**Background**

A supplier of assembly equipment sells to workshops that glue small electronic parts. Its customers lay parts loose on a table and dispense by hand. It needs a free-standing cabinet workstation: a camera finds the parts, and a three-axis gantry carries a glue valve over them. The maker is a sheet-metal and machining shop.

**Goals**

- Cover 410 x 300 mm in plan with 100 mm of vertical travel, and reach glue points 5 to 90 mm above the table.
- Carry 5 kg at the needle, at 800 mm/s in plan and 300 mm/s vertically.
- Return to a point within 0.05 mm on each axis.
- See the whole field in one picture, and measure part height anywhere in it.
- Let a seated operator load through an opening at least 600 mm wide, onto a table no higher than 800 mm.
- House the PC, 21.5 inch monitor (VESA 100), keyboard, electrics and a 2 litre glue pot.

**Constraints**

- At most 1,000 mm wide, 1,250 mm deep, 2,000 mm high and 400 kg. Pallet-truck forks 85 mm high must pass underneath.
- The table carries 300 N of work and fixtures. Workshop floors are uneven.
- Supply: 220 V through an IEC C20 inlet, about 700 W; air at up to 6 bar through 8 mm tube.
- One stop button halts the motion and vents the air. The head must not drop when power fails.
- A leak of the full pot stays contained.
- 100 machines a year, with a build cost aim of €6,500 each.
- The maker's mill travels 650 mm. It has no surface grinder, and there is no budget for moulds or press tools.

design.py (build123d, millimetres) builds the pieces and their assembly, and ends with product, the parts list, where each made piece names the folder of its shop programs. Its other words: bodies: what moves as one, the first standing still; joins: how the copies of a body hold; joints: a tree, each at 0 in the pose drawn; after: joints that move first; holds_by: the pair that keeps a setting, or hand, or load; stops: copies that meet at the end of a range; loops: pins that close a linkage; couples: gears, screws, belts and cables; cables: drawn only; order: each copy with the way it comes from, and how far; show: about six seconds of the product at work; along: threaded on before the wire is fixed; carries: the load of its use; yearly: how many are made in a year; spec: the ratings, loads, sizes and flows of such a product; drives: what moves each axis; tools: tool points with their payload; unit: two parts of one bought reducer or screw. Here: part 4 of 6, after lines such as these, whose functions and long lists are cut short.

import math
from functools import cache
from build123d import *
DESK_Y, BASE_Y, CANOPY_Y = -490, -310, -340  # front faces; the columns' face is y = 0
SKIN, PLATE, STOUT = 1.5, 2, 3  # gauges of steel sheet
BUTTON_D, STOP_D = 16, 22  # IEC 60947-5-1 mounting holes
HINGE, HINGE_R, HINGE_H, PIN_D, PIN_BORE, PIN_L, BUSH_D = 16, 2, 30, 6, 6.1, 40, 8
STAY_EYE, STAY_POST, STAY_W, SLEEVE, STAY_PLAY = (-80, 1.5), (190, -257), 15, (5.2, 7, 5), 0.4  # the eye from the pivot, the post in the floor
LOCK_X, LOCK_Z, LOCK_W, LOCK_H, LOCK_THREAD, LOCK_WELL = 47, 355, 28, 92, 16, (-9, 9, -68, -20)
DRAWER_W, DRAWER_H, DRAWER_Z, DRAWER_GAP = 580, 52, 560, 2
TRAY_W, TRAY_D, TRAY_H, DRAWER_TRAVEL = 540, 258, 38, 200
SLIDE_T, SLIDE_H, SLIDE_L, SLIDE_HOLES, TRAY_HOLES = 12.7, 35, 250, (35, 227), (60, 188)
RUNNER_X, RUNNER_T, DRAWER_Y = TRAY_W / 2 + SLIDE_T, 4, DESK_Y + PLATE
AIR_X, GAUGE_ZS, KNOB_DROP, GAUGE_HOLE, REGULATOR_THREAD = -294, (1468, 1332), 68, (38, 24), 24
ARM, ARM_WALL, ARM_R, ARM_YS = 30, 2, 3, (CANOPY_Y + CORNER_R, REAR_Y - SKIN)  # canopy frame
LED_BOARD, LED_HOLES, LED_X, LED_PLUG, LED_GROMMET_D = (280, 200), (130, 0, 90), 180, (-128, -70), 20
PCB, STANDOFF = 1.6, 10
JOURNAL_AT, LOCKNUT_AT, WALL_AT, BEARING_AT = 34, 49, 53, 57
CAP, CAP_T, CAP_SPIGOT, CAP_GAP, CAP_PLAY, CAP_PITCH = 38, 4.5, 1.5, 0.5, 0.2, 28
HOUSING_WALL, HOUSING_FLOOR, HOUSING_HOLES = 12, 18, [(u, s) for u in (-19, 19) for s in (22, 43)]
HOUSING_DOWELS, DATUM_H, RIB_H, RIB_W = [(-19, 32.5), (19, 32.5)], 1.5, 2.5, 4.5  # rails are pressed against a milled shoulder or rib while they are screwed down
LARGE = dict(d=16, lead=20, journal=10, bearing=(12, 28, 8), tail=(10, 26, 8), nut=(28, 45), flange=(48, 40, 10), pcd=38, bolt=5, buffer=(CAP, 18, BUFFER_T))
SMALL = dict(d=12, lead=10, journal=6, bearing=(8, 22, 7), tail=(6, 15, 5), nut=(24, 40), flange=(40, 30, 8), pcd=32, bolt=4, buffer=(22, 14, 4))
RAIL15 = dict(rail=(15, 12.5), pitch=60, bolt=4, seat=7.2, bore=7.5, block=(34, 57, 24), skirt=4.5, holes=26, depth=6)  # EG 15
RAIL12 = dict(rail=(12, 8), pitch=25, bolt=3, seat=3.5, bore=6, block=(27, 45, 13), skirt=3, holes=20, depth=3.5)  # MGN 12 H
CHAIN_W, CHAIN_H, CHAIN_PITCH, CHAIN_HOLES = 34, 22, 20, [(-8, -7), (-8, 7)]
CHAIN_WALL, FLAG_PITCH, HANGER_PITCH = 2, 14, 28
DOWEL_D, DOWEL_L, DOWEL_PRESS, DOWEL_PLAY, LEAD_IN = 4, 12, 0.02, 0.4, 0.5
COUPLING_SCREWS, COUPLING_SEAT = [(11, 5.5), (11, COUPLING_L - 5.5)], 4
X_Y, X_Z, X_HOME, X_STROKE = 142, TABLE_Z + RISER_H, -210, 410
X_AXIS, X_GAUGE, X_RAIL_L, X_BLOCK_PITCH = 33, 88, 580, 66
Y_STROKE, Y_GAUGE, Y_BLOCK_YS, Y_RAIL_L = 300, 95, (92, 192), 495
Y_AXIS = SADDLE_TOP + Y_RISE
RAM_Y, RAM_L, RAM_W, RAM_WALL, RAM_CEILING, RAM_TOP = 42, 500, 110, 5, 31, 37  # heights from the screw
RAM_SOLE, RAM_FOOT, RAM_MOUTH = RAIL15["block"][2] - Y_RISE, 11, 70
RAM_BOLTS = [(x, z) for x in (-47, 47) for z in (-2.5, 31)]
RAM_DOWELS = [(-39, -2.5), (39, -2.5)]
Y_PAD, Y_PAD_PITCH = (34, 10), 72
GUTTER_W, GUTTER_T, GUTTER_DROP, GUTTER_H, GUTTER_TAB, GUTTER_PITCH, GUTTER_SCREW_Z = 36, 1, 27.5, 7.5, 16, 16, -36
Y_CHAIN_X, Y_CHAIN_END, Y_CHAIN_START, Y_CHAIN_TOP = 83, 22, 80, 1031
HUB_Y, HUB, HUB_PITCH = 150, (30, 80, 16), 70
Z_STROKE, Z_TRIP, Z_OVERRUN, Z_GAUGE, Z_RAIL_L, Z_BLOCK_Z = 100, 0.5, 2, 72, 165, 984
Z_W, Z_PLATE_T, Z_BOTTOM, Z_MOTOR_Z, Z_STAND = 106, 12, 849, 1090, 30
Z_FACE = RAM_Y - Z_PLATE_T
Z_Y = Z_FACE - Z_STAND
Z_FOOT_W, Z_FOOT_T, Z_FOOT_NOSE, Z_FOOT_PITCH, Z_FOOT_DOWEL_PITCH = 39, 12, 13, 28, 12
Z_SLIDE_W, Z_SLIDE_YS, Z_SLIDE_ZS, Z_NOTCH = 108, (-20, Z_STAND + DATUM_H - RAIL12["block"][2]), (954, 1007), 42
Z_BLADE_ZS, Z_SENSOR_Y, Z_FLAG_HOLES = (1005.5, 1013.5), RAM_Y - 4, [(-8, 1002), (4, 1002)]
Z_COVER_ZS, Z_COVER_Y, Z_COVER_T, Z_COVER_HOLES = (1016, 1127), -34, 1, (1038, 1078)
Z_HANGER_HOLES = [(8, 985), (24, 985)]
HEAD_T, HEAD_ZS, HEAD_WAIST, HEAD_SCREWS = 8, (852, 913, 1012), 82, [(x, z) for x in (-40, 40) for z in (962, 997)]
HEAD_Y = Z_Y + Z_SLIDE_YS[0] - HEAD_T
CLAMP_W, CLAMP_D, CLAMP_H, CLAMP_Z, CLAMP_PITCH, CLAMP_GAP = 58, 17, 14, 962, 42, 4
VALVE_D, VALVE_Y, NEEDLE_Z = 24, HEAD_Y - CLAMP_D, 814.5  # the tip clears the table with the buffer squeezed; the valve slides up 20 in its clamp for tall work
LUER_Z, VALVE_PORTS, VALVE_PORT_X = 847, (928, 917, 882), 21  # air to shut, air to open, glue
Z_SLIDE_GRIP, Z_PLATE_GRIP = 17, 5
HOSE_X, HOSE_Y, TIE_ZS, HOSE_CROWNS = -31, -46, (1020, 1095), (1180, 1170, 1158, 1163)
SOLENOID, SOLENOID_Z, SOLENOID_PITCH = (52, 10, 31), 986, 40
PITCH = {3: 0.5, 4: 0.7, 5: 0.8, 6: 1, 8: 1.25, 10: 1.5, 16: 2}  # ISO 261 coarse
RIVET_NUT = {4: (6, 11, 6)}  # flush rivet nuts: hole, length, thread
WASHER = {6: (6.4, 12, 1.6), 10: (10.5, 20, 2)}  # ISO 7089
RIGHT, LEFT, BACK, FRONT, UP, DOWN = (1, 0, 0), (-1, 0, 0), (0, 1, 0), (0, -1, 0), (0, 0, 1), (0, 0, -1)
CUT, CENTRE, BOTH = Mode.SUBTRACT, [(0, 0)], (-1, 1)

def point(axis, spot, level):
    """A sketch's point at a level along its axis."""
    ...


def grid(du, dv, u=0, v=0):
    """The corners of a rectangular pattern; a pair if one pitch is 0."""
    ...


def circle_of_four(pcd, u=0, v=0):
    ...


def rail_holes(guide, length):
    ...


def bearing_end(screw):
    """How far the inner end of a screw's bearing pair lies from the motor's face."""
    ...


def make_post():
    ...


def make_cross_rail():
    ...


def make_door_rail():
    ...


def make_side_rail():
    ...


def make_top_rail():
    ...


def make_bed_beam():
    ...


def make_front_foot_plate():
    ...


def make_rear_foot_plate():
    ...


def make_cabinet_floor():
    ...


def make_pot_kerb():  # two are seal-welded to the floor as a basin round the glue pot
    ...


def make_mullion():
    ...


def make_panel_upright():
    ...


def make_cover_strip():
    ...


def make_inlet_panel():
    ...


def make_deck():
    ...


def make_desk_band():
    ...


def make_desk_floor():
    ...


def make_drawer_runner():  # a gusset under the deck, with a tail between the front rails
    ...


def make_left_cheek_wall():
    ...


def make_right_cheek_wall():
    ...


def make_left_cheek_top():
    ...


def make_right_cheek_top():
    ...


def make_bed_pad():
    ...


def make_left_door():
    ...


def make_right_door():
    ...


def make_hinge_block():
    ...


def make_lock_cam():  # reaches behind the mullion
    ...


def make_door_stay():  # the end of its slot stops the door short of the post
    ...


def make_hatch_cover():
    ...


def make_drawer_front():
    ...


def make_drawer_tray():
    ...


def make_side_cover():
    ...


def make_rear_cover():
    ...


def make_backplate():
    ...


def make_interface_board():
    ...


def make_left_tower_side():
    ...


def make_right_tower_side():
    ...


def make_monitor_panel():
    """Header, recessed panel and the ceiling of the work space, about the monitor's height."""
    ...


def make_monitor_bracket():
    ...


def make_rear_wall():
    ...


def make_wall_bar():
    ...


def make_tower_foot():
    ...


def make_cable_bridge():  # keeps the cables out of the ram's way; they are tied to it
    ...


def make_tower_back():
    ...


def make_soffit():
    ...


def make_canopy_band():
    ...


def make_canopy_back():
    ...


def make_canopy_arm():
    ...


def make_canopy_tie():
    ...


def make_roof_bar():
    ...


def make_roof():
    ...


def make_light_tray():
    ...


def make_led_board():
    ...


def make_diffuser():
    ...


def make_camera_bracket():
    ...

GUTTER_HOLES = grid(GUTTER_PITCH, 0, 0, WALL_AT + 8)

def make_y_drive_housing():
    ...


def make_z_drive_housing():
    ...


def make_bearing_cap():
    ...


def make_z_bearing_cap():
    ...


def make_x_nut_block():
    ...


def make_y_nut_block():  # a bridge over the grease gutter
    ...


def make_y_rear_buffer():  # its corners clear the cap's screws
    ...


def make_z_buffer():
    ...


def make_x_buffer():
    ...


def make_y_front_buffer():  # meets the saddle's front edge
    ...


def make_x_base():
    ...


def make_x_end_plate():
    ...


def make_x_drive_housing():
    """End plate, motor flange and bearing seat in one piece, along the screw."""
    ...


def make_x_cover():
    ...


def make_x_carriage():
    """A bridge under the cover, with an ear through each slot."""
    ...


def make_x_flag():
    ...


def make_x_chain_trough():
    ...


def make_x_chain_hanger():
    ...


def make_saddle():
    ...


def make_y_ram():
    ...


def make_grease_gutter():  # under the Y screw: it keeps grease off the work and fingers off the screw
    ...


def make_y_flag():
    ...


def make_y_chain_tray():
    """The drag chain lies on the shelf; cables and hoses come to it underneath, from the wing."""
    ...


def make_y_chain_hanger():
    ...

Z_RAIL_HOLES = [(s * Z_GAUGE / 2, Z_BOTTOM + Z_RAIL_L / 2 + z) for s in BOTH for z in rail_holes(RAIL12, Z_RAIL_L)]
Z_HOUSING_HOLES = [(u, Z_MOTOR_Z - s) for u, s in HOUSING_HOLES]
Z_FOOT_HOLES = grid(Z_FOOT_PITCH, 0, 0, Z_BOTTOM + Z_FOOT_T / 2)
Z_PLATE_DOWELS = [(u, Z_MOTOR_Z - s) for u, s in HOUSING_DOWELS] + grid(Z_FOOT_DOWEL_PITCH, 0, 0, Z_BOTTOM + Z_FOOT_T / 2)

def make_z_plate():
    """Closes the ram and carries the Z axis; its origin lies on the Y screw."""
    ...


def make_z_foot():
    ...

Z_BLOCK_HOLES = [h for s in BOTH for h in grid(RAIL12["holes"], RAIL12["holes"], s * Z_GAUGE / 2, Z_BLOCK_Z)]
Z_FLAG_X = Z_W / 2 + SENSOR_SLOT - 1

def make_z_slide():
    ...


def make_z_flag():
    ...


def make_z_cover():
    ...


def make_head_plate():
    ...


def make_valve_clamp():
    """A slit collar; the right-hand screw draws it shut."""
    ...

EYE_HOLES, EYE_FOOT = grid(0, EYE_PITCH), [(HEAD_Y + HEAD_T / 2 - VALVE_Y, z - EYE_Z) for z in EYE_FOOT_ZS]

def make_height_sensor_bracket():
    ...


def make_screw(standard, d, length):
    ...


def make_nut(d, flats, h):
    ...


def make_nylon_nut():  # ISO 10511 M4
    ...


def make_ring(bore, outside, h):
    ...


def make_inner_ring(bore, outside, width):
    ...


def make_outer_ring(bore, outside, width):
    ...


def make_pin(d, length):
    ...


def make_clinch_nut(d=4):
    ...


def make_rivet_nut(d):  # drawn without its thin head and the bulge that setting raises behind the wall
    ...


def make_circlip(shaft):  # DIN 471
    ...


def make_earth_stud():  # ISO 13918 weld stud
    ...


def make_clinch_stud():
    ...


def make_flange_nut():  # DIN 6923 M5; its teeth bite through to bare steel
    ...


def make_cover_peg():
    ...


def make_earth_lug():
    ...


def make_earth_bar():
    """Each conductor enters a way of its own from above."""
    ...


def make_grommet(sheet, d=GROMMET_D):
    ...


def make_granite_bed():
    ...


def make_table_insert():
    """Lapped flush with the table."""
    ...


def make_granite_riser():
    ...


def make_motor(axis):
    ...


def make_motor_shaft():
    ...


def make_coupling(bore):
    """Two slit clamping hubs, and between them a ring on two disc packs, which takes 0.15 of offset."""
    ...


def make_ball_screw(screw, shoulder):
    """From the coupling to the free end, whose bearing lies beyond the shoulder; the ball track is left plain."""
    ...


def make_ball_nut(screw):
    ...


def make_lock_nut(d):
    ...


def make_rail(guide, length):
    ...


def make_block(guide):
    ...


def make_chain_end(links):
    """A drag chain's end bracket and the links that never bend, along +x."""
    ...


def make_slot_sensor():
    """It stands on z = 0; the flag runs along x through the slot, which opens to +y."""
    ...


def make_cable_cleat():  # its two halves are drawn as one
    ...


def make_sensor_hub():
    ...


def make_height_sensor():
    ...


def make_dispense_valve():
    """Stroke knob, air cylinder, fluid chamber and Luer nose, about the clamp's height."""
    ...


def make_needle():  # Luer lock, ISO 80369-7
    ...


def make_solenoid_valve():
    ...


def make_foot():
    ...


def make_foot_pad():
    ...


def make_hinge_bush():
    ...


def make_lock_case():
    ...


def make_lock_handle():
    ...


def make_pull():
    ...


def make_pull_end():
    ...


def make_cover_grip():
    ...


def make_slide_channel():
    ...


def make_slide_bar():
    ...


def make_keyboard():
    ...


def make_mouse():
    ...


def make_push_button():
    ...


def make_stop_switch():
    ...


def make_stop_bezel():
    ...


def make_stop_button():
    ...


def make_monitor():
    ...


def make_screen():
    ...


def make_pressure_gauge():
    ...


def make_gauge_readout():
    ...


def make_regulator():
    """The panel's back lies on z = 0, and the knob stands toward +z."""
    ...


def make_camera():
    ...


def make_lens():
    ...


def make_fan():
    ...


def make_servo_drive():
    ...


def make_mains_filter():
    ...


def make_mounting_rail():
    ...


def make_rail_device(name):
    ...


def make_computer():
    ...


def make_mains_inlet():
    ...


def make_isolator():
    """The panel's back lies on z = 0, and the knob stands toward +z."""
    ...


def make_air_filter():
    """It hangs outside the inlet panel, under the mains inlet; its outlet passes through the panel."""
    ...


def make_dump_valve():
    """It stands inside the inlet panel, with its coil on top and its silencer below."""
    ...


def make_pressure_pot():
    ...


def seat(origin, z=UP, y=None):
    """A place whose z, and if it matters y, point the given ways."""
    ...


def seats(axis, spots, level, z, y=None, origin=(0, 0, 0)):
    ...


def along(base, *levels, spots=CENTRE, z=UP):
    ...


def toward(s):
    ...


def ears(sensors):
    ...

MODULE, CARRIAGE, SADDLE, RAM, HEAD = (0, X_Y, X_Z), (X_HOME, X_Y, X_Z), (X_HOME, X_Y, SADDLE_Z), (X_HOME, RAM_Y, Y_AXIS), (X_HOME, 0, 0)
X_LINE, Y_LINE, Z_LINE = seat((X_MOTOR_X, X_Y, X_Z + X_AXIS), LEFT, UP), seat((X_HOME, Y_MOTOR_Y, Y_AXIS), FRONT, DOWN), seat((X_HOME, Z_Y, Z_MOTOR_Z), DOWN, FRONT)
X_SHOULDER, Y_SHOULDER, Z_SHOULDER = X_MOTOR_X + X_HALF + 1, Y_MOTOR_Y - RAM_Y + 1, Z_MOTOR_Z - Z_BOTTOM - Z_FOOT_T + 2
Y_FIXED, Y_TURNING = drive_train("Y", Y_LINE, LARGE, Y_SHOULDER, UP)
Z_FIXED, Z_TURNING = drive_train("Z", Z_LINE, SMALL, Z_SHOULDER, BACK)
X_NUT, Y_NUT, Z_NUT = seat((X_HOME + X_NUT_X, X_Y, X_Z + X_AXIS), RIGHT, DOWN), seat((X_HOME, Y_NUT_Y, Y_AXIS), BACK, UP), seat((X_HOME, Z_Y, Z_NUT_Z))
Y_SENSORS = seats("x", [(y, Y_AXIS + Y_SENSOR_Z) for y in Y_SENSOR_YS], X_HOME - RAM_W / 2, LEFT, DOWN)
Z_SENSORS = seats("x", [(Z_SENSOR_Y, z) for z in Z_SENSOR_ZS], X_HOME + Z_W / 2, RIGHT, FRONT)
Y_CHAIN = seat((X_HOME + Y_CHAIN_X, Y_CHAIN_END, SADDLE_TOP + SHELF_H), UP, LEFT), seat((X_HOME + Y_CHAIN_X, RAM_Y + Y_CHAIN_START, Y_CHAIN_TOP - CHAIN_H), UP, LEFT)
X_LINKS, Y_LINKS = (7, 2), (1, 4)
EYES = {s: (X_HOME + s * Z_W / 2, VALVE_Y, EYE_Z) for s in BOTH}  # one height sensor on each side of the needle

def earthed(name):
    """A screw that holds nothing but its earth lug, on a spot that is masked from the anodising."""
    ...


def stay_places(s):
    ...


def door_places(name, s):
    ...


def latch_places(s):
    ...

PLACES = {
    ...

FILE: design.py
    "ram": {
        "Y ram": [Pos(RAM)],
        "Y rail": seats("z", grid(Y_GAUGE, 0, 0, RAM_L / 2), RAM_SOLE, DOWN, RIGHT, RAM),
        "Y rail screw": seats("z", [(s * Y_GAUGE / 2, RAM_L / 2 + y) for s in BOTH for y in rail_holes(RAIL15, Y_RAIL_L)], RAM_SOLE - RAIL15["seat"], DOWN, origin=RAM),
        "Y drive housing": [Y_LINE],
        "Y housing screw": [Y_LINE * s for s in seats("y", HOUSING_HOLES, -RAM_TOP, FRONT)],
        "Y rear buffer": along(Y_LINE, bearing_end(LARGE) + CAP_SPIGOT + CAP_T),
        "Y housing dowel": [Y_LINE * s for s in seats("y", HOUSING_DOWELS, -RAM_TOP, BACK)],
        "Y front buffer": seats("y", grid(Y_PAD_PITCH, 0, X_HOME, Z_BOTTOM + Y_PAD[1] / 2), RAM_Y, BACK),
        "Grease gutter": [Pos(RAM)],
        "Gutter screw": seats("y", [(0, GUTTER_SCREW_Z)], GUTTER_T, BACK, origin=RAM) + [Y_LINE * s for s in seats("y", GUTTER_HOLES, GUTTER_DROP + GUTTER_T, BACK)],
        **earthed("Ram"),
        "Y sensor": Y_SENSORS,
        "Y sensor screw": ears(Y_SENSORS),
        "Sensor hub": [Pos(X_HOME, HUB_Y, Y_AXIS + RAM_TOP)],
        "Sensor hub screw": seats("z", grid(0, HUB_PITCH, X_HOME, HUB_Y), Y_AXIS + RAM_TOP + 3, UP),
        "Y chain hanger": [Pos(X_HOME, RAM_Y, Y_CHAIN_TOP - CHAIN_H)],
        "Y hanger screw": seats("y", Z_HANGER_HOLES, RAM_Y + STOUT, BACK, origin=HEAD),
        "Y chain moving end": [Y_CHAIN[1]],
        "Y hanger clinch nut": along(Y_CHAIN[1], -STOUT, spots=CHAIN_HOLES, z=DOWN),
        "Y moving end screw": along(Y_CHAIN[1], CHAIN_WALL, spots=CHAIN_HOLES),
        "Z plate": [Pos(RAM)],
        "Z plate screw": seats("y", RAM_BOLTS, -Z_PLATE_GRIP, FRONT, origin=RAM),
        "Z plate dowel": seats("y", RAM_DOWELS, -DOWEL_L / 2, BACK, origin=RAM),
        "Z housing dowel": seats("y", Z_PLATE_DOWELS[:2], Z_FACE - DOWEL_L / 2, BACK, origin=HEAD),
        "Z foot dowel": seats("y", Z_PLATE_DOWELS[2:], Z_FACE - DOWEL_L / 2, BACK, origin=HEAD),
        "Z rail": seats("y", grid(Z_GAUGE, 0, X_HOME, Z_BOTTOM + Z_RAIL_L / 2), Z_FACE + DATUM_H, FRONT, LEFT),
        "Z rail screw": seats("y", Z_RAIL_HOLES, Z_FACE + DATUM_H - RAIL12["seat"], FRONT, origin=HEAD),
        "Z drive housing": [Z_LINE],
        "Z housing screw": seats("y", Z_HOUSING_HOLES, RAM_Y - 5.5, BACK, origin=HEAD),
        "Z foot": [Pos(X_HOME, Z_Y, Z_BOTTOM)],
        "Z foot screw": seats("y", Z_FOOT_HOLES, RAM_Y - 5, BACK, origin=HEAD),
        "Z buffer": [*along(Z_LINE, bearing_end(SMALL) + CAP_SPIGOT + CAP_T), Pos(X_HOME, Z_Y, Z_BOTTOM + Z_FOOT_T)],
        "Z sensor": Z_SENSORS,
        "Z sensor screw": ears(Z_SENSORS),
        "Z cover": [Pos(X_HOME, Z_COVER_Y, Z_COVER_ZS[0])],
        "Z cover screw": [seat((X_HOME + s * (Z_W / 2 + Z_COVER_T), RAM_Y - Z_PLATE_T / 2, z), toward(s)) for s in BOTH for z in Z_COVER_HOLES],
        **Y_FIXED, **Z_FIXED},
    "Y rotor": Y_TURNING,
    "Z rotor": Z_TURNING,

    "head": {
        "Z guide block": seats("y", grid(Z_GAUGE, 0, X_HOME, Z_BLOCK_Z), Z_FACE + DATUM_H, FRONT, LEFT),
        "Z slide": [Z_NUT],
        "Z block screw": seats("y", Z_BLOCK_HOLES, Z_Y + Z_SLIDE_YS[1] - Z_SLIDE_GRIP, FRONT, origin=HEAD),
        "Z ball nut": [Z_NUT],
        "Z nut screw": along(Z_NUT, -SMALL["flange"][2], spots=circle_of_four(SMALL["pcd"]), z=DOWN),
        "Z flag": [Pos(X_HOME + Z_FLAG_X, Z_Y, Z_FLAG_HOLES[0][1])],
        "Z flag screw": seats("x", Z_FLAG_HOLES, Z_FLAG_X + SKIN, RIGHT, origin=(X_HOME, Z_Y, 0)),
        "Head plate": [Pos(X_HOME, HEAD_Y, CLAMP_Z)],
        "Head plate screw": seats("y", HEAD_SCREWS, HEAD_Y + 4, FRONT, origin=HEAD),
        "Valve clamp": [Pos(X_HOME, VALVE_Y, CLAMP_Z)],
        "Clamp screw": seats("y", grid(CLAMP_PITCH, 0, X_HOME, CLAMP_Z), VALVE_Y - CLAMP_D, FRONT),
        "Dispense valve": [Pos(X_HOME, VALVE_Y, CLAMP_Z)],
        "Needle": [Pos(X_HOME, VALVE_Y, LUER_Z)],
        "Solenoid valve": [Pos(X_HOME, HEAD_Y + HEAD_T, SOLENOID_Z)],
        "Solenoid screw": seats("y", grid(SOLENOID_PITCH, 0, X_HOME, SOLENOID_Z), HEAD_Y + HEAD_T - 4, FRONT),
        "Height sensor bracket": [Pos(EYES[s]) * Pos((s + 1) * STOUT / 2, 0, 0) for s in BOTH],
        "Height bracket screw": [p for s in BOTH for p in seats("x", EYE_FOOT, s * STOUT, toward(s), origin=EYES[s])],
        "Height sensor": [Pos(EYES[s]) * Pos(s * STOUT, 0, 0) * Rot(0, 0, 90 + 90 * s) for s in BOTH],
        "Height sensor screw": [p for s in BOTH for p in seats("x", EYE_HOLES, 0, toward(-s), origin=EYES[s])],
        "Hose tie": [Pos(X_HOME + HOSE_X, HOSE_Y, z) for z in TIE_ZS]},
    "left door": door_places("Left", -1),
    "right door": door_places("Right", 1),
    "left latch": latch_places(-1),
    "right latch": latch_places(1),
    "left stay": stay_places(-1),
    "right stay": stay_places(1),
    "drawer": {
        "Drawer tray": [Pos(0, DRAWER_Y, DRAWER_Z)],
        "Drawer front": [Pos(0, DRAWER_Y, DRAWER_Z)],
        "Drawer pull": [Pos(0, DESK_Y, DRAWER_Z)],
        "Pull end": [seat((0, DESK_Y, DRAWER_Z), (0, 0, s)) for s in BOTH],
        "Slide bar": [seat((s * RUNNER_X, DRAWER_Y, DRAWER_Z), (0, 0, s)) for s in BOTH],
        "Tray screw": [seat((s * (TRAY_W / 2 - SKIN), DRAWER_Y + y, DRAWER_Z), toward(-s)) for s in BOTH for y in TRAY_HOLES],
        "Keyboard": [Pos(-60, DRAWER_Y + 105, DRAWER_Z - TRAY_H / 2 + SKIN)],
        "Mouse": [Pos(175, DRAWER_Y + 105, DRAWER_Z - TRAY_H / 2 + SKIN)]},
}

AT, BODIES = {}, {body: [] for body in PLACES}
for body, pieces in PLACES.items():
    for piece, places in pieces.items():
        for place in places:
            AT.setdefault(piece, []).append(place)
            BODIES[body].append(f"{piece}-{len(AT[piece])}")

# ---------------------------------------------------------------- Screws
# Class 10.9 or better. Medium thread lock goes on every screw of the three axes, the drawer slides, the hinges and the lock cams.
# Into the granite's inserts and the tower's feet: M10 at 20 N m, M6 at 8 N m.
SOCKET, BUTTON, GRUB = "ISO4762", "ISO7380", "ISO4026"
SCREW_USES = {
    (SOCKET, 10, 30): ["Bed bolt"],
    (SOCKET, 10, 70): ["Riser bolt"],
    (SOCKET, 6, 20): ["X base bolt"],
    (SOCKET, 6, 16): ["Tower bolt"],
    (SOCKET, 5, 16): ["X nut block screw", "Y nut block screw", "Y housing screw", "Z housing screw", "X motor screw", "Y motor screw",
                     "Z motor screw", "Z plate screw"],
    (SOCKET, 5, 12): ["Saddle screw"],
    (SOCKET, 5, 14): ["X housing screw"],
    (SOCKET, 5, 20): ["X nut screw", "Y nut screw"],
    (SOCKET, 4, 16): ["X rail screw", "Y rail screw", "X end screw", "Z foot screw"],
    (SOCKET, 4, 25): ["X block screw"],
    (SOCKET, 4, 12): ["Y block screw", "Head plate screw"],
    (SOCKET, 4, 40): ["Clamp screw", "Air filter screw"],
    (SOCKET, 3, 10): ["Z rail screw", "Solenoid screw", "X coupling screw", "Y coupling screw", "Z coupling screw"],
    (SOCKET, 3, 20): ["Z block screw"],
    (BUTTON, 5, 10): ["Cam screw"],
    (BUTTON, 5, 8): ["Wall screw", "Backplate screw"],
    (BUTTON, 4, 6): ["Slide screw", "Hatch screw", "Tower back screw"],
    (BUTTON, 4, 8): ["Side cover screw", "Rear cover screw", "Pillar screw", "Camera bracket screw", "Monitor screw", "Panel screw", "Floor screw", "Tray screw",
                     "X trough screw", "X hanger screw", "Earth screw", "Dump valve screw"],
    (BUTTON, 4, 12): ["Roof screw", "Light tray screw", "Diffuser screw", "X cover screw", "X cap screw", "Y cap screw", "Z cap screw",
                      "Y hanger screw", "Y tray screw"],
    (BUTTON, 4, 16): ["Z nut screw"],
    (BUTTON, 4, 35): ["Fan screw", "Cleat screw"],
    (BUTTON, 3, 6): ["Board screw", "LED board screw", "Camera screw", "X flag screw", "Y flag screw", "Z flag screw", "Z cover screw", "X moving end screw",
                     "Gutter screw"],
    (BUTTON, 3, 8): ["Inlet screw", "X fixed end screw", "Y fixed end screw", "Y moving end screw", "Sensor hub screw", "Height bracket screw",
                     "Height sensor screw", "X sensor screw", "Y sensor screw", "Z sensor screw"],
    (GRUB, 4, 5): ["Hinge set screw"],
}
SCREWS = {name: size for size, names in SCREW_USES.items() for name in names}

if __name__ == "__main__":
    assembly = Compound(children=[
        *[at * make_post() for at in AT["Post"]],  # Post
        *[at * make_front_foot_plate() for at in AT["Front foot plate"]],  # Front foot plate
        *[at * make_rear_foot_plate() for at in AT["Rear foot plate"]],  # Rear foot plate
        *[at * make_door_rail() for at in AT["Door rail"]],  # Door rail
        *[at * make_cross_rail() for at in AT["Cross rail"]],  # Cross rail
        *[at * make_side_rail() for at in AT["Side rail"]],  # Side rail
        *[at * make_top_rail() for at in AT["Top rail"]],  # Top rail
        *[at * make_bed_beam() for at in AT["Bed beam"]],  # Bed beam
        *[at * make_mullion() for at in AT["Mullion"]],  # Mullion
        *[at * make_panel_upright() for at in AT["Panel upright"]],  # Panel upright
        *[at * make_cover_strip() for at in AT["Cover strip"]],  # Cover strip
        *[at * make_drawer_runner() for at in AT["Drawer runner"]],  # Drawer runner
        *[at * make_tower_foot() for at in AT["Tower foot"]],  # Tower foot
        *[at * make_wall_bar() for at in AT["Wall bar"]],  # Wall bar
        *[at * make_canopy_arm() for at in AT["Canopy arm"]],  # Canopy arm
        *[at * make_canopy_tie() for at in AT["Canopy tie"]],  # Canopy tie
        *[at * make_roof_bar() for at in AT["Roof bar"]],  # Roof bar
        *[at * make_cabinet_floor() for at in AT["Cabinet floor"]],  # Cabinet floor
        *[at * make_pot_kerb() for at in AT["Pot kerb"]],  # Pot kerb
        *[at * make_inlet_panel() for at in AT["Inlet panel"]],  # Inlet panel
        *[at * make_deck() for at in AT["Deck"]],  # Deck
        *[at * make_desk_band() for at in AT["Desk band"]],  # Desk band
        *[at * make_desk_floor() for at in AT["Desk floor"]],  # Desk floor
        *[at * make_left_cheek_wall() for at in AT["Left cheek wall"]],  # Left cheek wall
        *[at * make_right_cheek_wall() for at in AT["Right cheek wall"]],  # Right cheek wall
        *[at * make_left_cheek_top() for at in AT["Left cheek top"]],  # Left cheek top
        *[at * make_right_cheek_top() for at in AT["Right cheek top"]],  # Right cheek top
        *[at * make_left_door() for at in AT["Left door"]],  # Left door
        *[at * make_right_door() for at in AT["Right door"]],  # Right door
        *[at * make_drawer_front() for at in AT["Drawer front"]],  # Drawer front
        *[at * make_drawer_tray() for at in AT["Drawer tray"]],  # Drawer tray
        *[at * make_side_cover() for at in AT["Side cover"]],  # Side cover
        *[at * make_rear_cover() for at in AT["Rear cover"]],  # Rear cover
        *[at * make_left_tower_side() for at in AT["Left tower side"]],  # Left tower side
        *[at * make_right_tower_side() for at in AT["Right tower side"]],  # Right tower side
        *[at * make_monitor_panel() for at in AT["Monitor panel"]],  # Monitor panel
        *[at * make_monitor_bracket() for at in AT["Monitor bracket"]],  # Monitor bracket
        *[at * make_rear_wall() for at in AT["Rear wall"]],  # Rear wall
        *[at * make_tower_back() for at in AT["Tower back"]],  # Tower back
        *[at * make_soffit() for at in AT["Soffit"]],  # Soffit
        *[at * make_light_tray() for at in AT["Light tray"]],  # Light tray
        *[at * make_y_chain_tray() for at in AT["Y chain tray"]],  # Y chain tray
        *[at * make_canopy_band() for at in AT["Canopy band"]],  # Canopy band
        *[at * make_canopy_back() for at in AT["Canopy back"]],  # Canopy back
        *[at * make_roof() for at in AT["Roof"]],  # Roof
        *[at * make_camera_bracket() for at in AT["Camera bracket"]],  # Camera bracket
        *[at * make_x_chain_trough() for at in AT["X chain trough"]],  # X chain trough
        *[at * make_x_chain_hanger() for at in AT["X chain hanger"]],  # X chain hanger
        *[at * make_y_chain_hanger() for at in AT["Y chain hanger"]],  # Y chain hanger
        *[at * make_height_sensor_bracket() for at in AT["Height sensor bracket"]],  # Height sensor bracket
        *[at * make_x_flag() for at in AT["X flag"]],  # X flag
        *[at * make_y_flag() for at in AT["Y flag"]],  # Y flag
        *[at * make_z_flag() for at in AT["Z flag"]],  # Z flag
        *[at * make_hinge_block() for at in AT["Hinge block"]],  # Hinge block
        *[at * make_bed_pad() for at in AT["Bed pad"]],  # Bed pad
        *[at * make_backplate() for at in AT["Backplate"]],  # Backplate
        *[at * make_interface_board() for at in AT["Interface board"]],  # Interface board
        *[at * make_led_board() for at in AT["LED board"]],  # LED board
        *[at * make_diffuser() for at in AT["Diffuser"]],  # Diffuser
        *[at * make_x_base() for at in AT["X base"]],  # X base
        *[at * make_x_cover() for at in AT["X cover"]],  # X cover
        *[at * make_y_ram() for at in AT["Y ram"]],  # Y ram
        *[at * make_grease_gutter() for at in AT["Grease gutter"]],  # Grease gutter
        *[at * make_x_end_plate() for at in AT["X end plate"]],  # X end plate
        *[at * make_x_drive_housing() for at in AT["X drive housing"]],  # X drive housing
        *[at * make_x_carriage() for at in AT["X carriage"]],  # X carriage
        *[at * make_x_nut_block() for at in AT["X nut block"]],  # X nut block
        *[at * make_saddle() for at in AT["Saddle"]],  # Saddle
        *[at * make_y_nut_block() for at in AT["Y nut block"]],  # Y nut block
        *[at * make_y_drive_housing() for at in AT["Y drive housing"]],  # Y drive housing
        *[at * make_z_plate() for at in AT["Z plate"]],  # Z plate
        *[at * make_z_bearing_cap() for at in AT["Z bearing cap"]],  # Z bearing cap
        *[at * make_z_foot() for at in AT["Z foot"]],  # Z foot
        *[at * make_z_drive_housing() for at in AT["Z drive housing"]],  # Z drive housing
        *[at * make_z_slide() for at in AT["Z slide"]],  # Z slide
        *[at * make_head_plate() for at in AT["Head plate"]],  # Head plate
        *[at * make_bearing_cap() for at in AT["X bearing cap"]],  # X bearing cap
        *[at * make_bearing_cap() for at in AT["Y bearing cap"]],  # Y bearing cap
        *[at * make_valve_clamp() for at in AT["Valve clamp"]],  # Valve clamp
        *[at * make_z_cover() for at in AT["Z cover"]],  # Z cover
        *[at * make_x_buffer() for at in AT["X buffer"]],  # X buffer
        *[at * make_y_front_buffer() for at in AT["Y front buffer"]],  # Y front buffer
        *[at * make_y_rear_buffer() for at in AT["Y rear buffer"]],  # Y rear buffer
        *[at * make_z_buffer() for at in AT["Z buffer"]],  # Z buffer
        *[at * make_granite_bed() for at in AT["Granite bed"]],  # Granite bed
        *[at * make_table_insert() for at in AT["Table insert"]],  # Table insert
        *[at * make_granite_riser() for at in AT["Granite riser"]],  # Granite riser
        *[at * make_motor("X") for at in AT["X motor"]],  # X motor
        *[at * make_motor_shaft() for at in AT["X motor shaft"]],  # X motor shaft
        *[at * make_coupling(LARGE["journal"]) for at in AT["X coupling"]],  # X coupling
        *[at * make_ball_screw(LARGE, X_SHOULDER) for at in AT["X ball screw"]],  # X ball screw
        *[at * make_ball_nut(LARGE) for at in AT["X ball nut"]],  # X ball nut
        *[at * make_lock_nut(LARGE["bearing"][0]) for at in AT["X lock nut"]],  # X lock nut
        *[at * make_inner_ring(*LARGE["bearing"]) for at in AT["X bearing inner ring"]],  # X bearing inner ring
        *[at * make_outer_ring(*LARGE["bearing"]) for at in AT["X bearing outer ring"]],  # X bearing outer ring
        *[at * make_inner_ring(*LARGE["tail"]) for at in AT["X tail bearing inner ring"]],  # X tail bearing inner ring
        *[at * make_outer_ring(*LARGE["tail"]) for at in AT["X tail bearing outer ring"]],  # X tail bearing outer ring
        *[at * make_circlip(LARGE["tail"][0]) for at in AT["X circlip"]],  # X circlip
        *[at * make_rail(RAIL15, X_RAIL_L) for at in AT["X rail"]],  # X rail
        *[at * make_block(RAIL15) for at in AT["X guide block"]],  # X guide block
        *[at * make_slot_sensor() for at in AT["X sensor"]],  # X sensor
        *[at * make_screw(*SCREWS["X motor screw"]) for at in AT["X motor screw"]],  # X motor screw
        *[at * make_screw(*SCREWS["X cap screw"]) for at in AT["X cap screw"]],  # X cap screw
        *[at * make_screw(*SCREWS["X coupling screw"]) for at in AT["X coupling screw"]],  # X coupling screw
        *[at * make_screw(*SCREWS["X sensor screw"]) for at in AT["X sensor screw"]],  # X sensor screw
        *[at * make_motor("Y") for at in AT["Y motor"]],  # Y motor
        *[at * make_motor_shaft() for at in AT["Y motor shaft"]],  # Y motor shaft
        *[at * make_coupling(LARGE["journal"]) for at in AT["Y coupling"]],  # Y coupling
        *[at * make_ball_screw(LARGE, Y_SHOULDER) for at in AT["Y ball screw"]],  # Y ball screw
        *[at * make_ball_nut(LARGE) for at in AT["Y ball nut"]],  # Y ball nut
        *[at * make_lock_nut(LARGE["bearing"][0]) for at in AT["Y lock nut"]],  # Y lock nut
        *[at * make_inner_ring(*LARGE["bearing"]) for at in AT["Y bearing inner ring"]],  # Y bearing inner ring
        *[at * make_outer_ring(*LARGE["bearing"]) for at in AT["Y bearing outer ring"]],  # Y bearing outer ring
        *[at * make_inner_ring(*LARGE["tail"]) for at in AT["Y tail bearing inner ring"]],  # Y tail bearing inner ring
        *[at * make_outer_ring(*LARGE["tail"]) for at in AT["Y tail bearing outer ring"]],  # Y tail bearing outer ring
        *[at * make_circlip(LARGE["tail"][0]) for at in AT["Y circlip"]],  # Y circlip
        *[at * make_rail(RAIL15, Y_RAIL_L) for at in AT["Y rail"]],  # Y rail
        *[at * make_block(RAIL15) for at in AT["Y guide block"]],  # Y guide block
        *[at * make_slot_sensor() for at in AT["Y sensor"]],  # Y sensor
        *[at * make_screw(*SCREWS["Y motor screw"]) for at in AT["Y motor screw"]],  # Y motor screw
        *[at * make_screw(*SCREWS["Y cap screw"]) for at in AT["Y cap screw"]],  # Y cap screw
        *[at * make_screw(*SCREWS["Y coupling screw"]) for at in AT["Y coupling screw"]],  # Y coupling screw
        *[at * make_screw(*SCREWS["Y sensor screw"]) for at in AT["Y sensor screw"]],  # Y sensor screw
        *[at * make_motor("Z") for at in AT["Z motor"]],  # Z motor
        *[at * make_motor_shaft() for at in AT["Z motor shaft"]],  # Z motor shaft
        *[at * make_coupling(SMALL["journal"]) for at in AT["Z coupling"]],  # Z coupling
        *[at * make_ball_screw(SMALL, Z_SHOULDER) for at in AT["Z ball screw"]],  # Z ball screw
        *[at * make_ball_nut(SMALL) for at in AT["Z ball nut"]],  # Z ball nut
        *[at * make_lock_nut(SMALL["bearing"][0]) for at in AT["Z lock nut"]],  # Z lock nut
        *[at * make_inner_ring(*SMALL["bearing"]) for at in AT["Z bearing inner ring"]],  # Z bearing inner ring
        *[at * make_outer_ring(*SMALL["bearing"]) for at in AT["Z bearing outer ring"]],  # Z bearing outer ring
        *[at * make_inner_ring(*SMALL["tail"]) for at in AT["Z tail bearing inner ring"]],  # Z tail bearing inner ring
        *[at * make_outer_ring(*SMALL["tail"]) for at in AT["Z tail bearing outer ring"]],  # Z tail bearing outer ring
        *[at * make_circlip(SMALL["tail"][0]) for at in AT["Z circlip"]],  # Z circlip
        *[at * make_rail(RAIL12, Z_RAIL_L) for at in AT["Z rail"]],  # Z rail
        *[at * make_block(RAIL12) for at in AT["Z guide block"]],  # Z guide block
        *[at * make_slot_sensor() for at in AT["Z sensor"]],  # Z sensor
        *[at * make_screw(*SCREWS["Z motor screw"]) for at in AT["Z motor screw"]],  # Z motor screw
        *[at * make_screw(*SCREWS["Z cap screw"]) for at in AT["Z cap screw"]],  # Z cap screw
        *[at * make_screw(*SCREWS["Z coupling screw"]) for at in AT["Z coupling screw"]],  # Z coupling screw
        *[at * make_screw(*SCREWS["Z sensor screw"]) for at in AT["Z sensor screw"]],  # Z sensor screw
        *[at * make_chain_end(X_LINKS[0]) for at in AT["X chain fixed end"]],  # X chain fixed end
        *[at * make_chain_end(X_LINKS[1]) for at in AT["X chain moving end"]],  # X chain moving end
        *[at * make_chain_end(Y_LINKS[0]) for at in AT["Y chain fixed end"]],  # Y chain fixed end
        *[at * make_chain_end(Y_LINKS[1]) for at in AT["Y chain moving end"]],  # Y chain moving end
        *[at * make_cable_cleat() for at in AT["Cable cleat"]],  # Cable cleat
        *[at * make_sensor_hub() for at in AT["Sensor hub"]],  # Sensor hub
        *[at * make_height_sensor() for at in AT["Height sensor"]],  # Height sensor
        *[at * make_dispense_valve() for at in AT["Dispense valve"]],  # Dispense valve
        *[at * make_needle() for at in AT["Needle"]],  # Needle
        *[at * make_solenoid_valve() for at in AT["Solenoid valve"]],  # Solenoid valve
        *[at * make_ring(13, 15, 14) for at in AT["Hose tie"]],  # Hose tie
        *[at * make_pin(DOWEL_D, DOWEL_L) for at in AT["Saddle dowel"]],  # Saddle dowel
        *[at * make_pin(DOWEL_D, DOWEL_L) for at in AT["X end dowel"]],  # X end dowel
        *[at * make_pin(DOWEL_D, DOWEL_L) for at in AT["Y housing dowel"]],  # Y housing dowel
        *[at * make_pin(DOWEL_D, DOWEL_L) for at in AT["Z plate dowel"]],  # Z plate dowel
        *[at * make_pin(DOWEL_D, DOWEL_L) for at in AT["Z housing dowel"]],  # Z housing dowel
        *[at * make_pin(DOWEL_D, DOWEL_L) for at in AT["Z foot dowel"]],  # Z foot dowel
        *[at * make_foot() for at in AT["Levelling foot"]],  # Levelling foot
        *[at * make_foot_pad() for at in AT["Foot pad"]],  # Foot pad
        *[at * make_clinch_stud() for at in AT["Earth stud"]],  # Earth stud
        *[at * make_earth_bar() for at in AT["Earth bar"]],  # Earth bar
        *[at * make_earth_lug() for at in AT["Earth lug"]],  # Earth lug
        *[at * make_earth_stud() for at in AT["Door earth stud"]],  # Door earth stud
        *[at * make_flange_nut() for at in AT["Earth nut"]],  # Earth nut
        *[at * make_flange_nut() for at in AT["Door earth nut"]],  # Door earth nut
        *[at * make_grommet(PLATE) for at in AT["Deck grommet"]],  # Deck grommet
        *[at * make_grommet(SKIN) for at in AT["Tower grommet"]],  # Tower grommet
        *[at * make_grommet(SKIN, LED_GROMMET_D) for at in AT["Light grommet"]],  # Light grommet
        *[at * make_hinge_bush() for at in AT["Hinge bush"]],  # Hinge bush
        *[at * make_pin(PIN_D, PIN_L) for at in AT["Hinge pin"]],  # Hinge pin
        *[at * make_lock_case() for at in AT["Lock case"]],  # Lock case
        *[at * make_lock_handle() for at in AT["Lock handle"]],  # Lock handle
        *[at * make_lock_cam() for at in AT["Lock cam"]],  # Lock cam
        *[at * make_screw(*SCREWS["Cam screw"]) for at in AT["Cam screw"]],  # Cam screw
        *[at * make_nut(LOCK_THREAD, 24, 8) for at in AT["Lock nut"]],  # Lock nut
        *[at * make_pull() for at in AT["Drawer pull"]],  # Drawer pull
        *[at * make_pull_end() for at in AT["Pull end"]],  # Pull end
        *[at * make_cover_grip() for at in AT["Cover grip"]],  # Cover grip
        *[at * make_cover_peg() for at in AT["Cover peg"]],  # Cover peg
        *[at * make_slide_channel() for at in AT["Slide channel"]],  # Slide channel
        *[at * make_slide_bar() for at in AT["Slide bar"]],  # Slide bar
        *[at * make_keyboard() for at in AT["Keyboard"]],  # Keyboard
        *[at * make_mouse() for at in AT["Mouse"]],  # Mouse
        *[at * make_push_button() for at in AT["Push button"]],  # Push button
        *[at * make_nut(BUTTON_D, 19, 3) for at in AT["Button nut"]],  # Button nut
        *[at * make_stop_switch() for at in AT["Emergency stop switch"]],  # Emergency stop switch
        *[at * make_stop_button() for at in AT["Emergency stop button"]],  # Emergency stop button
        *[at * make_stop_bezel() for at in AT["Emergency stop bezel"]],  # Emergency stop bezel
        *[at * make_nut(STOP_D, 27, 5) for at in AT["Stop nut"]],  # Stop nut
        *[at * make_nut(STOP_D, 27, 5) for at in AT["Main switch nut"]],  # Main switch nut
        *[at * make_monitor() for at in AT["Monitor"]],  # Monitor
        *[at * make_screen() for at in AT["Monitor screen"]],  # Monitor screen
        *[at * make_pressure_gauge() for at in AT["Pressure gauge"]],  # Pressure gauge
        *[at * make_gauge_readout() for at in AT["Gauge readout"]],  # Gauge readout
        *[at * make_regulator() for at in AT["Regulator"]],  # Regulator
        *[at * make_ring(REGULATOR_THREAD, 31, 5) for at in AT["Regulator nut"]],  # Regulator nut
        *[at * make_camera() for at in AT["Camera"]],  # Camera
        *[at * make_lens() for at in AT["Lens"]],  # Lens
        *[at * make_nut(4, 8, ARM) for at in AT["Diffuser pillar"]],  # Diffuser pillar
        *[at * make_clinch_nut() for at in AT["Tower clinch nut"]],  # Tower clinch nut
        *[at * make_clinch_nut() for at in AT["Camera clinch nut"]],  # Camera clinch nut
        *[at * make_door_stay() for at in AT["Door stay"]],  # Door stay
        *[at * make_hatch_cover() for at in AT["Hatch cover"]],  # Hatch cover
        *[at * make_cable_bridge() for at in AT["Cable bridge"]],  # Cable bridge
        *[at * make_clinch_stud() for at in AT["Stay stud"]],  # Stay stud
        *[at * make_ring(*SLEEVE) for at in AT["Stay sleeve"]],  # Stay sleeve
        *[at * make_flange_nut() for at in AT["Stay nut"]],  # Stay nut
        *[at * make_earth_stud() for at in AT["Panel earth stud"]],  # Panel earth stud
        *[at * make_flange_nut() for at in AT["Panel earth nut"]],  # Panel earth nut
        *[at * make_earth_stud() for at in AT["Pot stud"]],  # Pot stud
        *[at * make_flange_nut() for at in AT["Pot nut"]],  # Pot nut
        *[at * make_nylon_nut() for at in AT["Fan nut"]],  # Fan nut
        *[at * make_clinch_nut() for at in AT["Hatch clinch nut"]],  # Hatch clinch nut
        *[at * make_clinch_nut() for at in AT["Panel clinch nut"]],  # Panel clinch nut
        *[at * make_clinch_nut() for at in AT["Floor clinch nut"]],  # Floor clinch nut
        *[at * make_clinch_nut() for at in AT["Rear clinch nut"]],  # Rear clinch nut
        *[at * make_clinch_nut() for at in AT["Cleat clinch nut"]],  # Cleat clinch nut
        *[at * make_clinch_nut(3) for at in AT["Inlet clinch nut"]],  # Inlet clinch nut
        *[at * make_clinch_nut(3) for at in AT["X hanger clinch nut"]],  # X hanger clinch nut
        *[at * make_clinch_nut(3) for at in AT["Y tray clinch nut"]],  # Y tray clinch nut
        *[at * make_clinch_nut(3) for at in AT["Y hanger clinch nut"]],  # Y hanger clinch nut
        *[at * make_rivet_nut(4) for at in AT["Roof rivet nut"]],  # Roof rivet nut
        *[at * make_rivet_nut(4) for at in AT["Light rivet nut"]],  # Light rivet nut
        *[at * make_screw(*SCREWS["Hatch screw"]) for at in AT["Hatch screw"]],  # Hatch screw
        *[at * make_ring(3, 4.2, STANDOFF) for at in AT["Board standoff"]],  # Board standoff
        *[at * make_ring(3, 4.2, STANDOFF) for at in AT["LED standoff"]],  # LED standoff
        *[at * make_fan() for at in AT["Fan"]],  # Fan
        *[at * make_servo_drive() for at in AT["Servo drive"]],  # Servo drive
        *[at * make_mains_filter() for at in AT["Mains filter"]],  # Mains filter
        *[at * make_mounting_rail() for at in AT["Mounting rail"]],  # Mounting rail
        *[at * make_rail_device("Breaker") for at in AT["Breaker"]],  # Breaker
        *[at * make_rail_device("Terminal block") for at in AT["Terminal block"]],  # Terminal block
        *[at * make_rail_device("Contactor") for at in AT["Contactor"]],  # Contactor
        *[at * make_rail_device("Safety relay") for at in AT["Safety relay"]],  # Safety relay
        *[at * make_rail_device("Power supply") for at in AT["Power supply"]],  # Power supply
        *[at * make_rail_device("Light controller") for at in AT["Light controller"]],  # Light controller
        *[at * make_computer() for at in AT["Computer"]],  # Computer
        *[at * make_pressure_pot() for at in AT["Pressure pot"]],  # Pressure pot
        *[at * make_mains_inlet() for at in AT["Mains inlet"]],  # Mains inlet
        *[at * make_isolator() for at in AT["Main switch"]],  # Main switch
        *[at * make_air_filter() for at in AT["Air filter"]],  # Air filter
        *[at * make_dump_valve() for at in AT["Dump valve"]],  # Dump valve
        *[at * make_ring(*WASHER[10]) for at in AT["Bed washer"]],  # Bed washer
        *[at * make_ring(*WASHER[10]) for at in AT["Riser washer"]],  # Riser washer
        *[at * make_ring(*WASHER[6]) for at in AT["Tower washer"]],  # Tower washer
        *[at * make_screw(*SCREWS["Bed bolt"]) for at in AT["Bed bolt"]],  # Bed bolt
        *[at * make_screw(*SCREWS["Riser bolt"]) for at in AT["Riser bolt"]],  # Riser bolt
        *[at * make_screw(*SCREWS["X base bolt"]) for at in AT["X base bolt"]],  # X base bolt
        *[at * make_screw(*SCREWS["Tower bolt"]) for at in AT["Tower bolt"]],  # Tower bolt
        *[at * make_screw(*SCREWS["X nut block screw"]) for at in AT["X nut block screw"]],  # X nut block screw
        *[at * make_screw(*SCREWS["Y nut block screw"]) for at in AT["Y nut block screw"]],  # Y nut block screw
        *[at * make_screw(*SCREWS["Saddle screw"]) for at in AT["Saddle screw"]],  # Saddle screw
        *[at * make_screw(*SCREWS["Y housing screw"]) for at in AT["Y housing screw"]],  # Y housing screw
        *[at * make_screw(*SCREWS["Z housing screw"]) for at in AT["Z housing screw"]],  # Z housing screw
        *[at * make_screw(*SCREWS["X housing screw"]) for at in AT["X housing screw"]],  # X housing screw
        *[at * make_screw(*SCREWS["X nut screw"]) for at in AT["X nut screw"]],  # X nut screw
        *[at * make_screw(*SCREWS["Y nut screw"]) for at in AT["Y nut screw"]],  # Y nut screw
        *[at * make_screw(*SCREWS["Z plate screw"]) for at in AT["Z plate screw"]],  # Z plate screw
        *[at * make_screw(*SCREWS["X rail screw"]) for at in AT["X rail screw"]],  # X rail screw
        *[at * make_screw(*SCREWS["Y rail screw"]) for at in AT["Y rail screw"]],  # Y rail screw
        *[at * make_screw(*SCREWS["X end screw"]) for at in AT["X end screw"]],  # X end screw
        *[at * make_screw(*SCREWS["Z foot screw"]) for at in AT["Z foot screw"]],  # Z foot screw
        *[at * make_screw(*SCREWS["X block screw"]) for at in AT["X block screw"]],  # X block screw
        *[at * make_screw(*SCREWS["Y block screw"]) for at in AT["Y block screw"]],  # Y block screw
        *[at * make_screw(*SCREWS["Head plate screw"]) for at in AT["Head plate screw"]],  # Head plate screw
        *[at * make_screw(*SCREWS["Clamp screw"]) for at in AT["Clamp screw"]],  # Clamp screw
        *[at * make_screw(*SCREWS["Z rail screw"]) for at in AT["Z rail screw"]],  # Z rail screw
        *[at * make_screw(*SCREWS["Solenoid screw"]) for at in AT["Solenoid screw"]],  # Solenoid screw
        *[at * make_screw(*SCREWS["Z block screw"]) for at in AT["Z block screw"]],  # Z block screw
        *[at * make_screw(*SCREWS["Backplate screw"]) for at in AT["Backplate screw"]],  # Backplate screw
        *[at * make_screw(*SCREWS["Wall screw"]) for at in AT["Wall screw"]],  # Wall screw
        *[at * make_screw(*SCREWS["Slide screw"]) for at in AT["Slide screw"]],  # Slide screw
        *[at * make_screw(*SCREWS["Side cover screw"]) for at in AT["Side cover screw"]],  # Side cover screw
        *[at * make_screw(*SCREWS["Rear cover screw"]) for at in AT["Rear cover screw"]],  # Rear cover screw
        *[at * make_screw(*SCREWS["Tower back screw"]) for at in AT["Tower back screw"]],  # Tower back screw
        *[at * make_screw(*SCREWS["Roof screw"]) for at in AT["Roof screw"]],  # Roof screw
        *[at * make_screw(*SCREWS["Light tray screw"]) for at in AT["Light tray screw"]],  # Light tray screw
        *[at * make_screw(*SCREWS["Pillar screw"]) for at in AT["Pillar screw"]],  # Pillar screw
        *[at * make_screw(*SCREWS["Camera bracket screw"]) for at in AT["Camera bracket screw"]],  # Camera bracket screw
        *[at * make_screw(*SCREWS["Monitor screw"]) for at in AT["Monitor screw"]],  # Monitor screw
        *[at * make_screw(*SCREWS["Panel screw"]) for at in AT["Panel screw"]],  # Panel screw
        *[at * make_screw(*SCREWS["Floor screw"]) for at in AT["Floor screw"]],  # Floor screw
        *[at * make_screw(*SCREWS["Air filter screw"]) for at in AT["Air filter screw"]],  # Air filter screw
        *[at * make_screw(*SCREWS["Tray screw"]) for at in AT["Tray screw"]],  # Tray screw
        *[at * make_screw(*SCREWS["X trough screw"]) for at in AT["X trough screw"]],  # X trough screw
        *[at * make_screw(*SCREWS["X hanger screw"]) for at in AT["X hanger screw"]],  # X hanger screw
        *[at * make_screw(*SCREWS["Y hanger screw"]) for at in AT["Y hanger screw"]],  # Y hanger screw
        *[at * make_screw(*SCREWS["Y tray screw"]) for at in AT["Y tray screw"]],  # Y tray screw
        *[at * make_screw(*SCREWS["Cleat screw"]) for at in AT["Cleat screw"]],  # Cleat screw
        *[at * make_screw(*SCREWS["Gutter screw"]) for at in AT["Gutter screw"]],  # Gutter screw
        *[at * make_screw(*SCREWS["Earth screw"]) for at in AT["Earth screw"]],  # Earth screw
        *[at * make_screw(*SCREWS["Dump valve screw"]) for at in AT["Dump valve screw"]],  # Dump valve screw
        *[at * make_screw(*SCREWS["Fan screw"]) for at in AT["Fan screw"]],  # Fan screw
        *[at * make_screw(*SCREWS["Diffuser screw"]) for at in AT["Diffuser screw"]],  # Diffuser screw
        *[at * make_screw(*SCREWS["X cover screw"]) for at in AT["X cover screw"]],  # X cover screw
        *[at * make_screw(*SCREWS["Z nut screw"]) for at in AT["Z nut screw"]],  # Z nut screw
        *[at * make_screw(*SCREWS["Board screw"]) for at in AT["Board screw"]],  # Board screw
        *[at * make_screw(*SCREWS["LED board screw"]) for at in AT["LED board screw"]],  # LED board screw
        *[at * make_screw(*SCREWS["Camera screw"]) for at in AT["Camera screw"]],  # Camera screw
        *[at * make_screw(*SCREWS["X flag screw"]) for at in AT["X flag screw"]],  # X flag screw
        *[at * make_screw(*SCREWS["Y flag screw"]) for at in AT["Y flag screw"]],  # Y flag screw
        *[at * make_screw(*SCREWS["Z flag screw"]) for at in AT["Z flag screw"]],  # Z flag screw
        *[at * make_screw(*SCREWS["Z cover screw"]) for at in AT["Z cover screw"]],  # Z cover screw
        *[at * make_screw(*SCREWS["X moving end screw"]) for at in AT["X moving end screw"]],  # X moving end screw
        *[at * make_screw(*SCREWS["Y fixed end screw"]) for at in AT["Y fixed end screw"]],  # Y fixed end screw
        *[at * make_screw(*SCREWS["Y moving end screw"]) for at in AT["Y moving end screw"]],  # Y moving end screw
        *[at * make_screw(*SCREWS["Inlet screw"]) for at in AT["Inlet screw"]],  # Inlet screw
        *[at * make_screw(*SCREWS["X fixed end screw"]) for at in AT["X fixed end screw"]],  # X fixed end screw
        *[at * make_screw(*SCREWS["Sensor hub screw"]) for at in AT["Sensor hub screw"]],  # Sensor hub screw
        *[at * make_screw(*SCREWS["Height bracket screw"]) for at in AT["Height bracket screw"]],  # Height bracket screw
        *[at * make_screw(*SCREWS["Height sensor screw"]) for at in AT["Height sensor screw"]],  # Height sensor screw
        *[at * make_screw(*SCREWS["Hinge set screw"]) for at in AT["Hinge set screw"]],  # Hinge set screw
    ])


# ---------------------------------------------------------------- Parts list
S235, DC01, AL6061, AL6063 = "mild steel S235", "steel DC01", "aluminium 6061-T6", "aluminium 6063-T6"
WHITE, BLUE, BLACK, GRANITE, SATIN = "#dededb paint", "#3b5a82 paint", "#1c1c1e anodised", "#232426 paint", "aluminium"
LOCK, SLIDE = "flush swing-handle cam lock", "ball-bearing drawer slide 35 x 250 with hold-in detent"
E_STOP, MONITOR, GAUGE = "emergency stop switch 22 mm, two NC contacts", "21.5 inch monitor 220 V 20 W", "digital pressure gauge 24 V, 10 bar"
SURFACE_PLATE = "granite surface plate, grade 00, with bonded inserts"


def made(folder, material, finish):
    return {"folder": folder, "material": material, "finish": finish}


def bought(name, finish, material, grams, *tapped_holes):
    return {"bought": name, "finish": finish, "material": material, "grams": grams, **({"threads": list(tapped_holes)} if tapped_holes else {})}


def threads(d, axis, spots, start, end, pitch=None, male=False):
    return [{"male": male, "d": d, "pitch": pitch or PITCH[d], "from": point(axis, s, start), "to": point(axis, s, end)} for s in spots]


def thread(d, pitch, start, end, male=False):
    return threads(d, "z", CENTRE, start, end, pitch, male)[0]


def rivet_nut(d, grams):
    _, length, threaded = RIVET_NUT[d]
    return bought(f"knurled blind rivet nut M{d}, flush head", "zinc steel", "steel", grams, thread(d, PITCH[d], threaded - length, -length))

def axis_parts(name, motor, motor_grams, screw, length, pair, tail, guide, rail_length):
    """The bought parts of one axis."""
    spindle, size = f"ball screw {screw['d']} x {screw['lead']}, C5, {name} axis", guide["rail"][0]
    rail, seat_d, top = f"profile rail linear guide {'EGH15CA' if size == 15 else 'MGN12H'}, size {size}, {rail_length} long", screw["bearing"][0], guide["block"][2]
    steel = lambda what, grams, *more: bought(what, "steel", "steel", round(grams), *more)
    parts = {"motor": bought(motor, "#1a1a1c paint", "aluminium", motor_grams - 85), "motor shaft": steel(motor, 85),
             "coupling": bought(f"clamping double-disc coupling 32 mm, 14 x {screw['journal']}", "aluminium", "aluminium", 55, *threads(3, "y", COUPLING_SCREWS, -0.5, -10)),
             "ball screw": steel(spindle, 0.0055 * screw["d"] ** 2 * length), "ball nut": steel(spindle, 12 * screw["d"]),
             "lock nut": steel(f"bearing lock nut M{seat_d}x1", 6, thread(seat_d, 1, 0, BEARING_AT - LOCKNUT_AT)),
             "bearing inner ring": steel(pair, seat_d / 2), "bearing outer ring": steel(pair, seat_d + 1), "tail bearing inner ring": {"bought": tail}, "tail bearing outer ring": {"bought": tail},
             "circlip": {**bought(f"circlip DIN 471 {screw['tail'][0]}", "blackened steel", "spring steel", screw["tail"][0] / 30), "flexible": True},
             "rail": steel(rail, rail_length * (1.25 if size == 15 else 0.65)),
             "guide block": steel(rail, 150 if size == 15 else 54, *threads(guide["bolt"], "z", grid(guide["holes"], guide["holes"]), top, top - guide["depth"])),
             "sensor": bought("photoelectric slot sensor 24 V, NPN, home or limit switch", "black plastic", "PBT-GF30", 3)}
    parts["ball screw"]["threads"] = [thread(seat_d, 1, LOCKNUT_AT - 0.5, BEARING_AT + 1.5, male=True)]
    return {f"{name} {piece}": spec for piece, spec in parts.items()}


FLANGE_NUT = bought("serrated flange lock nut DIN 6923 M5", "zinc steel", "steel", 2, thread(5, 0.8, 0, 5))
WELD_STUD = bought("weld stud M5", "copper", "mild steel S235", 2, thread(5, 0.8, 1.5, 12, male=True))
PIECES = {
    "Post": made("post", S235, WHITE),
    "Front foot plate": made("front_foot_plate", S235, WHITE),
    "Rear foot plate": made("rear_foot_plate", S235, WHITE),
    "Door rail": made("door_rail", S235, WHITE),
    "Cross rail": made("cross_rail", S235, WHITE),
    "Side rail": made("side_rail", S235, WHITE),
    "Top rail": made("top_rail", S235, WHITE),
    "Bed beam": made("bed_beam", S235, WHITE),
    "Mullion": made("mullion", S235, WHITE),
    "Panel upright": made("panel_upright", S235, WHITE),
    "Cover strip": made("cover_strip", S235, WHITE),
    "Drawer runner": made("drawer_runner", S235, WHITE),
    "Tower foot": made("tower_foot", S235, WHITE),
    "Wall bar": made("wall_bar", S235, WHITE),
    "Canopy arm": made("canopy_arm", S235, WHITE),
    "Roof bar": made("roof_bar", S235, WHITE),
    "Canopy tie": made("canopy_tie", S235, WHITE),
    "Cabinet floor": made("cabinet_floor", DC01, WHITE),
    "Pot kerb": made("pot_kerb", DC01, WHITE),
    "Inlet panel": made("inlet_panel", DC01, WHITE),
    "Deck": made("deck", DC01, WHITE),
    "Desk band": made("desk_band", DC01, WHITE),
    "Desk floor": made("desk_floor", DC01, WHITE),
    "Left cheek wall": made("left_cheek_wall", DC01, WHITE),
    "Right cheek wall": made("right_cheek_wall", DC01, WHITE),
    "Left cheek top": made("left_cheek_top", DC01, WHITE),
    "Right cheek top": made("right_cheek_top", DC01, WHITE),
    "Left door": made("left_door", DC01, WHITE),
    "Right door": made("right_door", DC01, WHITE),
    "Drawer front": made("drawer_front", DC01, WHITE),
    "Drawer tray": made("drawer_tray", DC01, WHITE),
    "Side cover": made("side_cover", DC01, WHITE),
    "Rear cover": made("rear_cover", DC01, WHITE),
    "Left tower side": made("left_tower_side", DC01, WHITE),
    "Right tower side": made("right_tower_side", DC01, WHITE),
    "Monitor panel": made("monitor_panel", DC01, WHITE),
    "Monitor bracket": made("monitor_bracket", DC01, WHITE),
    "Rear wall": made("rear_wall", DC01, WHITE),
    "Tower back": made("tower_back", DC01, WHITE),
    "Soffit": made("soffit", DC01, WHITE),
    "Light tray": made("light_tray", DC01, WHITE),
    "Y chain tray": made("y_chain_tray", DC01, WHITE),
    "Grease gutter": made("grease_gutter", DC01, "zinc steel"),
    "Canopy band": made("canopy_band", DC01, BLUE),
    "Canopy back": made("canopy_back", DC01, BLUE),
    "Roof": made("roof", DC01, BLUE),
    "Camera bracket": made("camera_bracket", DC01, "black paint"),
    "X chain trough": made("x_chain_trough", DC01, "black paint"),
    "X chain hanger": made("x_chain_hanger", DC01, "black paint"),
    "Y chain hanger": made("y_chain_hanger", S235, "black paint"),
    "Height sensor bracket": made("height_sensor_bracket", S235, "black paint"),
    "X flag": made("x_flag", DC01, "black paint"),
    "Y flag": made("y_flag", DC01, "black paint"),
    "Z flag": made("z_flag", DC01, "black paint"),
    "Hatch cover": made("hatch_cover", DC01, WHITE),
    "Cable bridge": made("cable_bridge", DC01, WHITE),
    "Door stay": made("door_stay", S235, "zinc steel"),
    "Hinge block": made("hinge_block", S235, WHITE),
    "Bed pad": made("bed_pad", S235, "zinc steel"),
    "Backplate": made("backplate", "galvanised steel DX51D", "zinc steel"),
    "Interface board": made("interface_board", "FR4", "green plastic"),
    "LED board": made("led_board", "FR4", "white plastic"),
    "Diffuser": made("diffuser", "acrylic", "#f0f0ee plastic"),
    "X base": made("x_base", AL6063, "aluminium"),
    "X cover": made("x_cover", AL6063, "aluminium"),
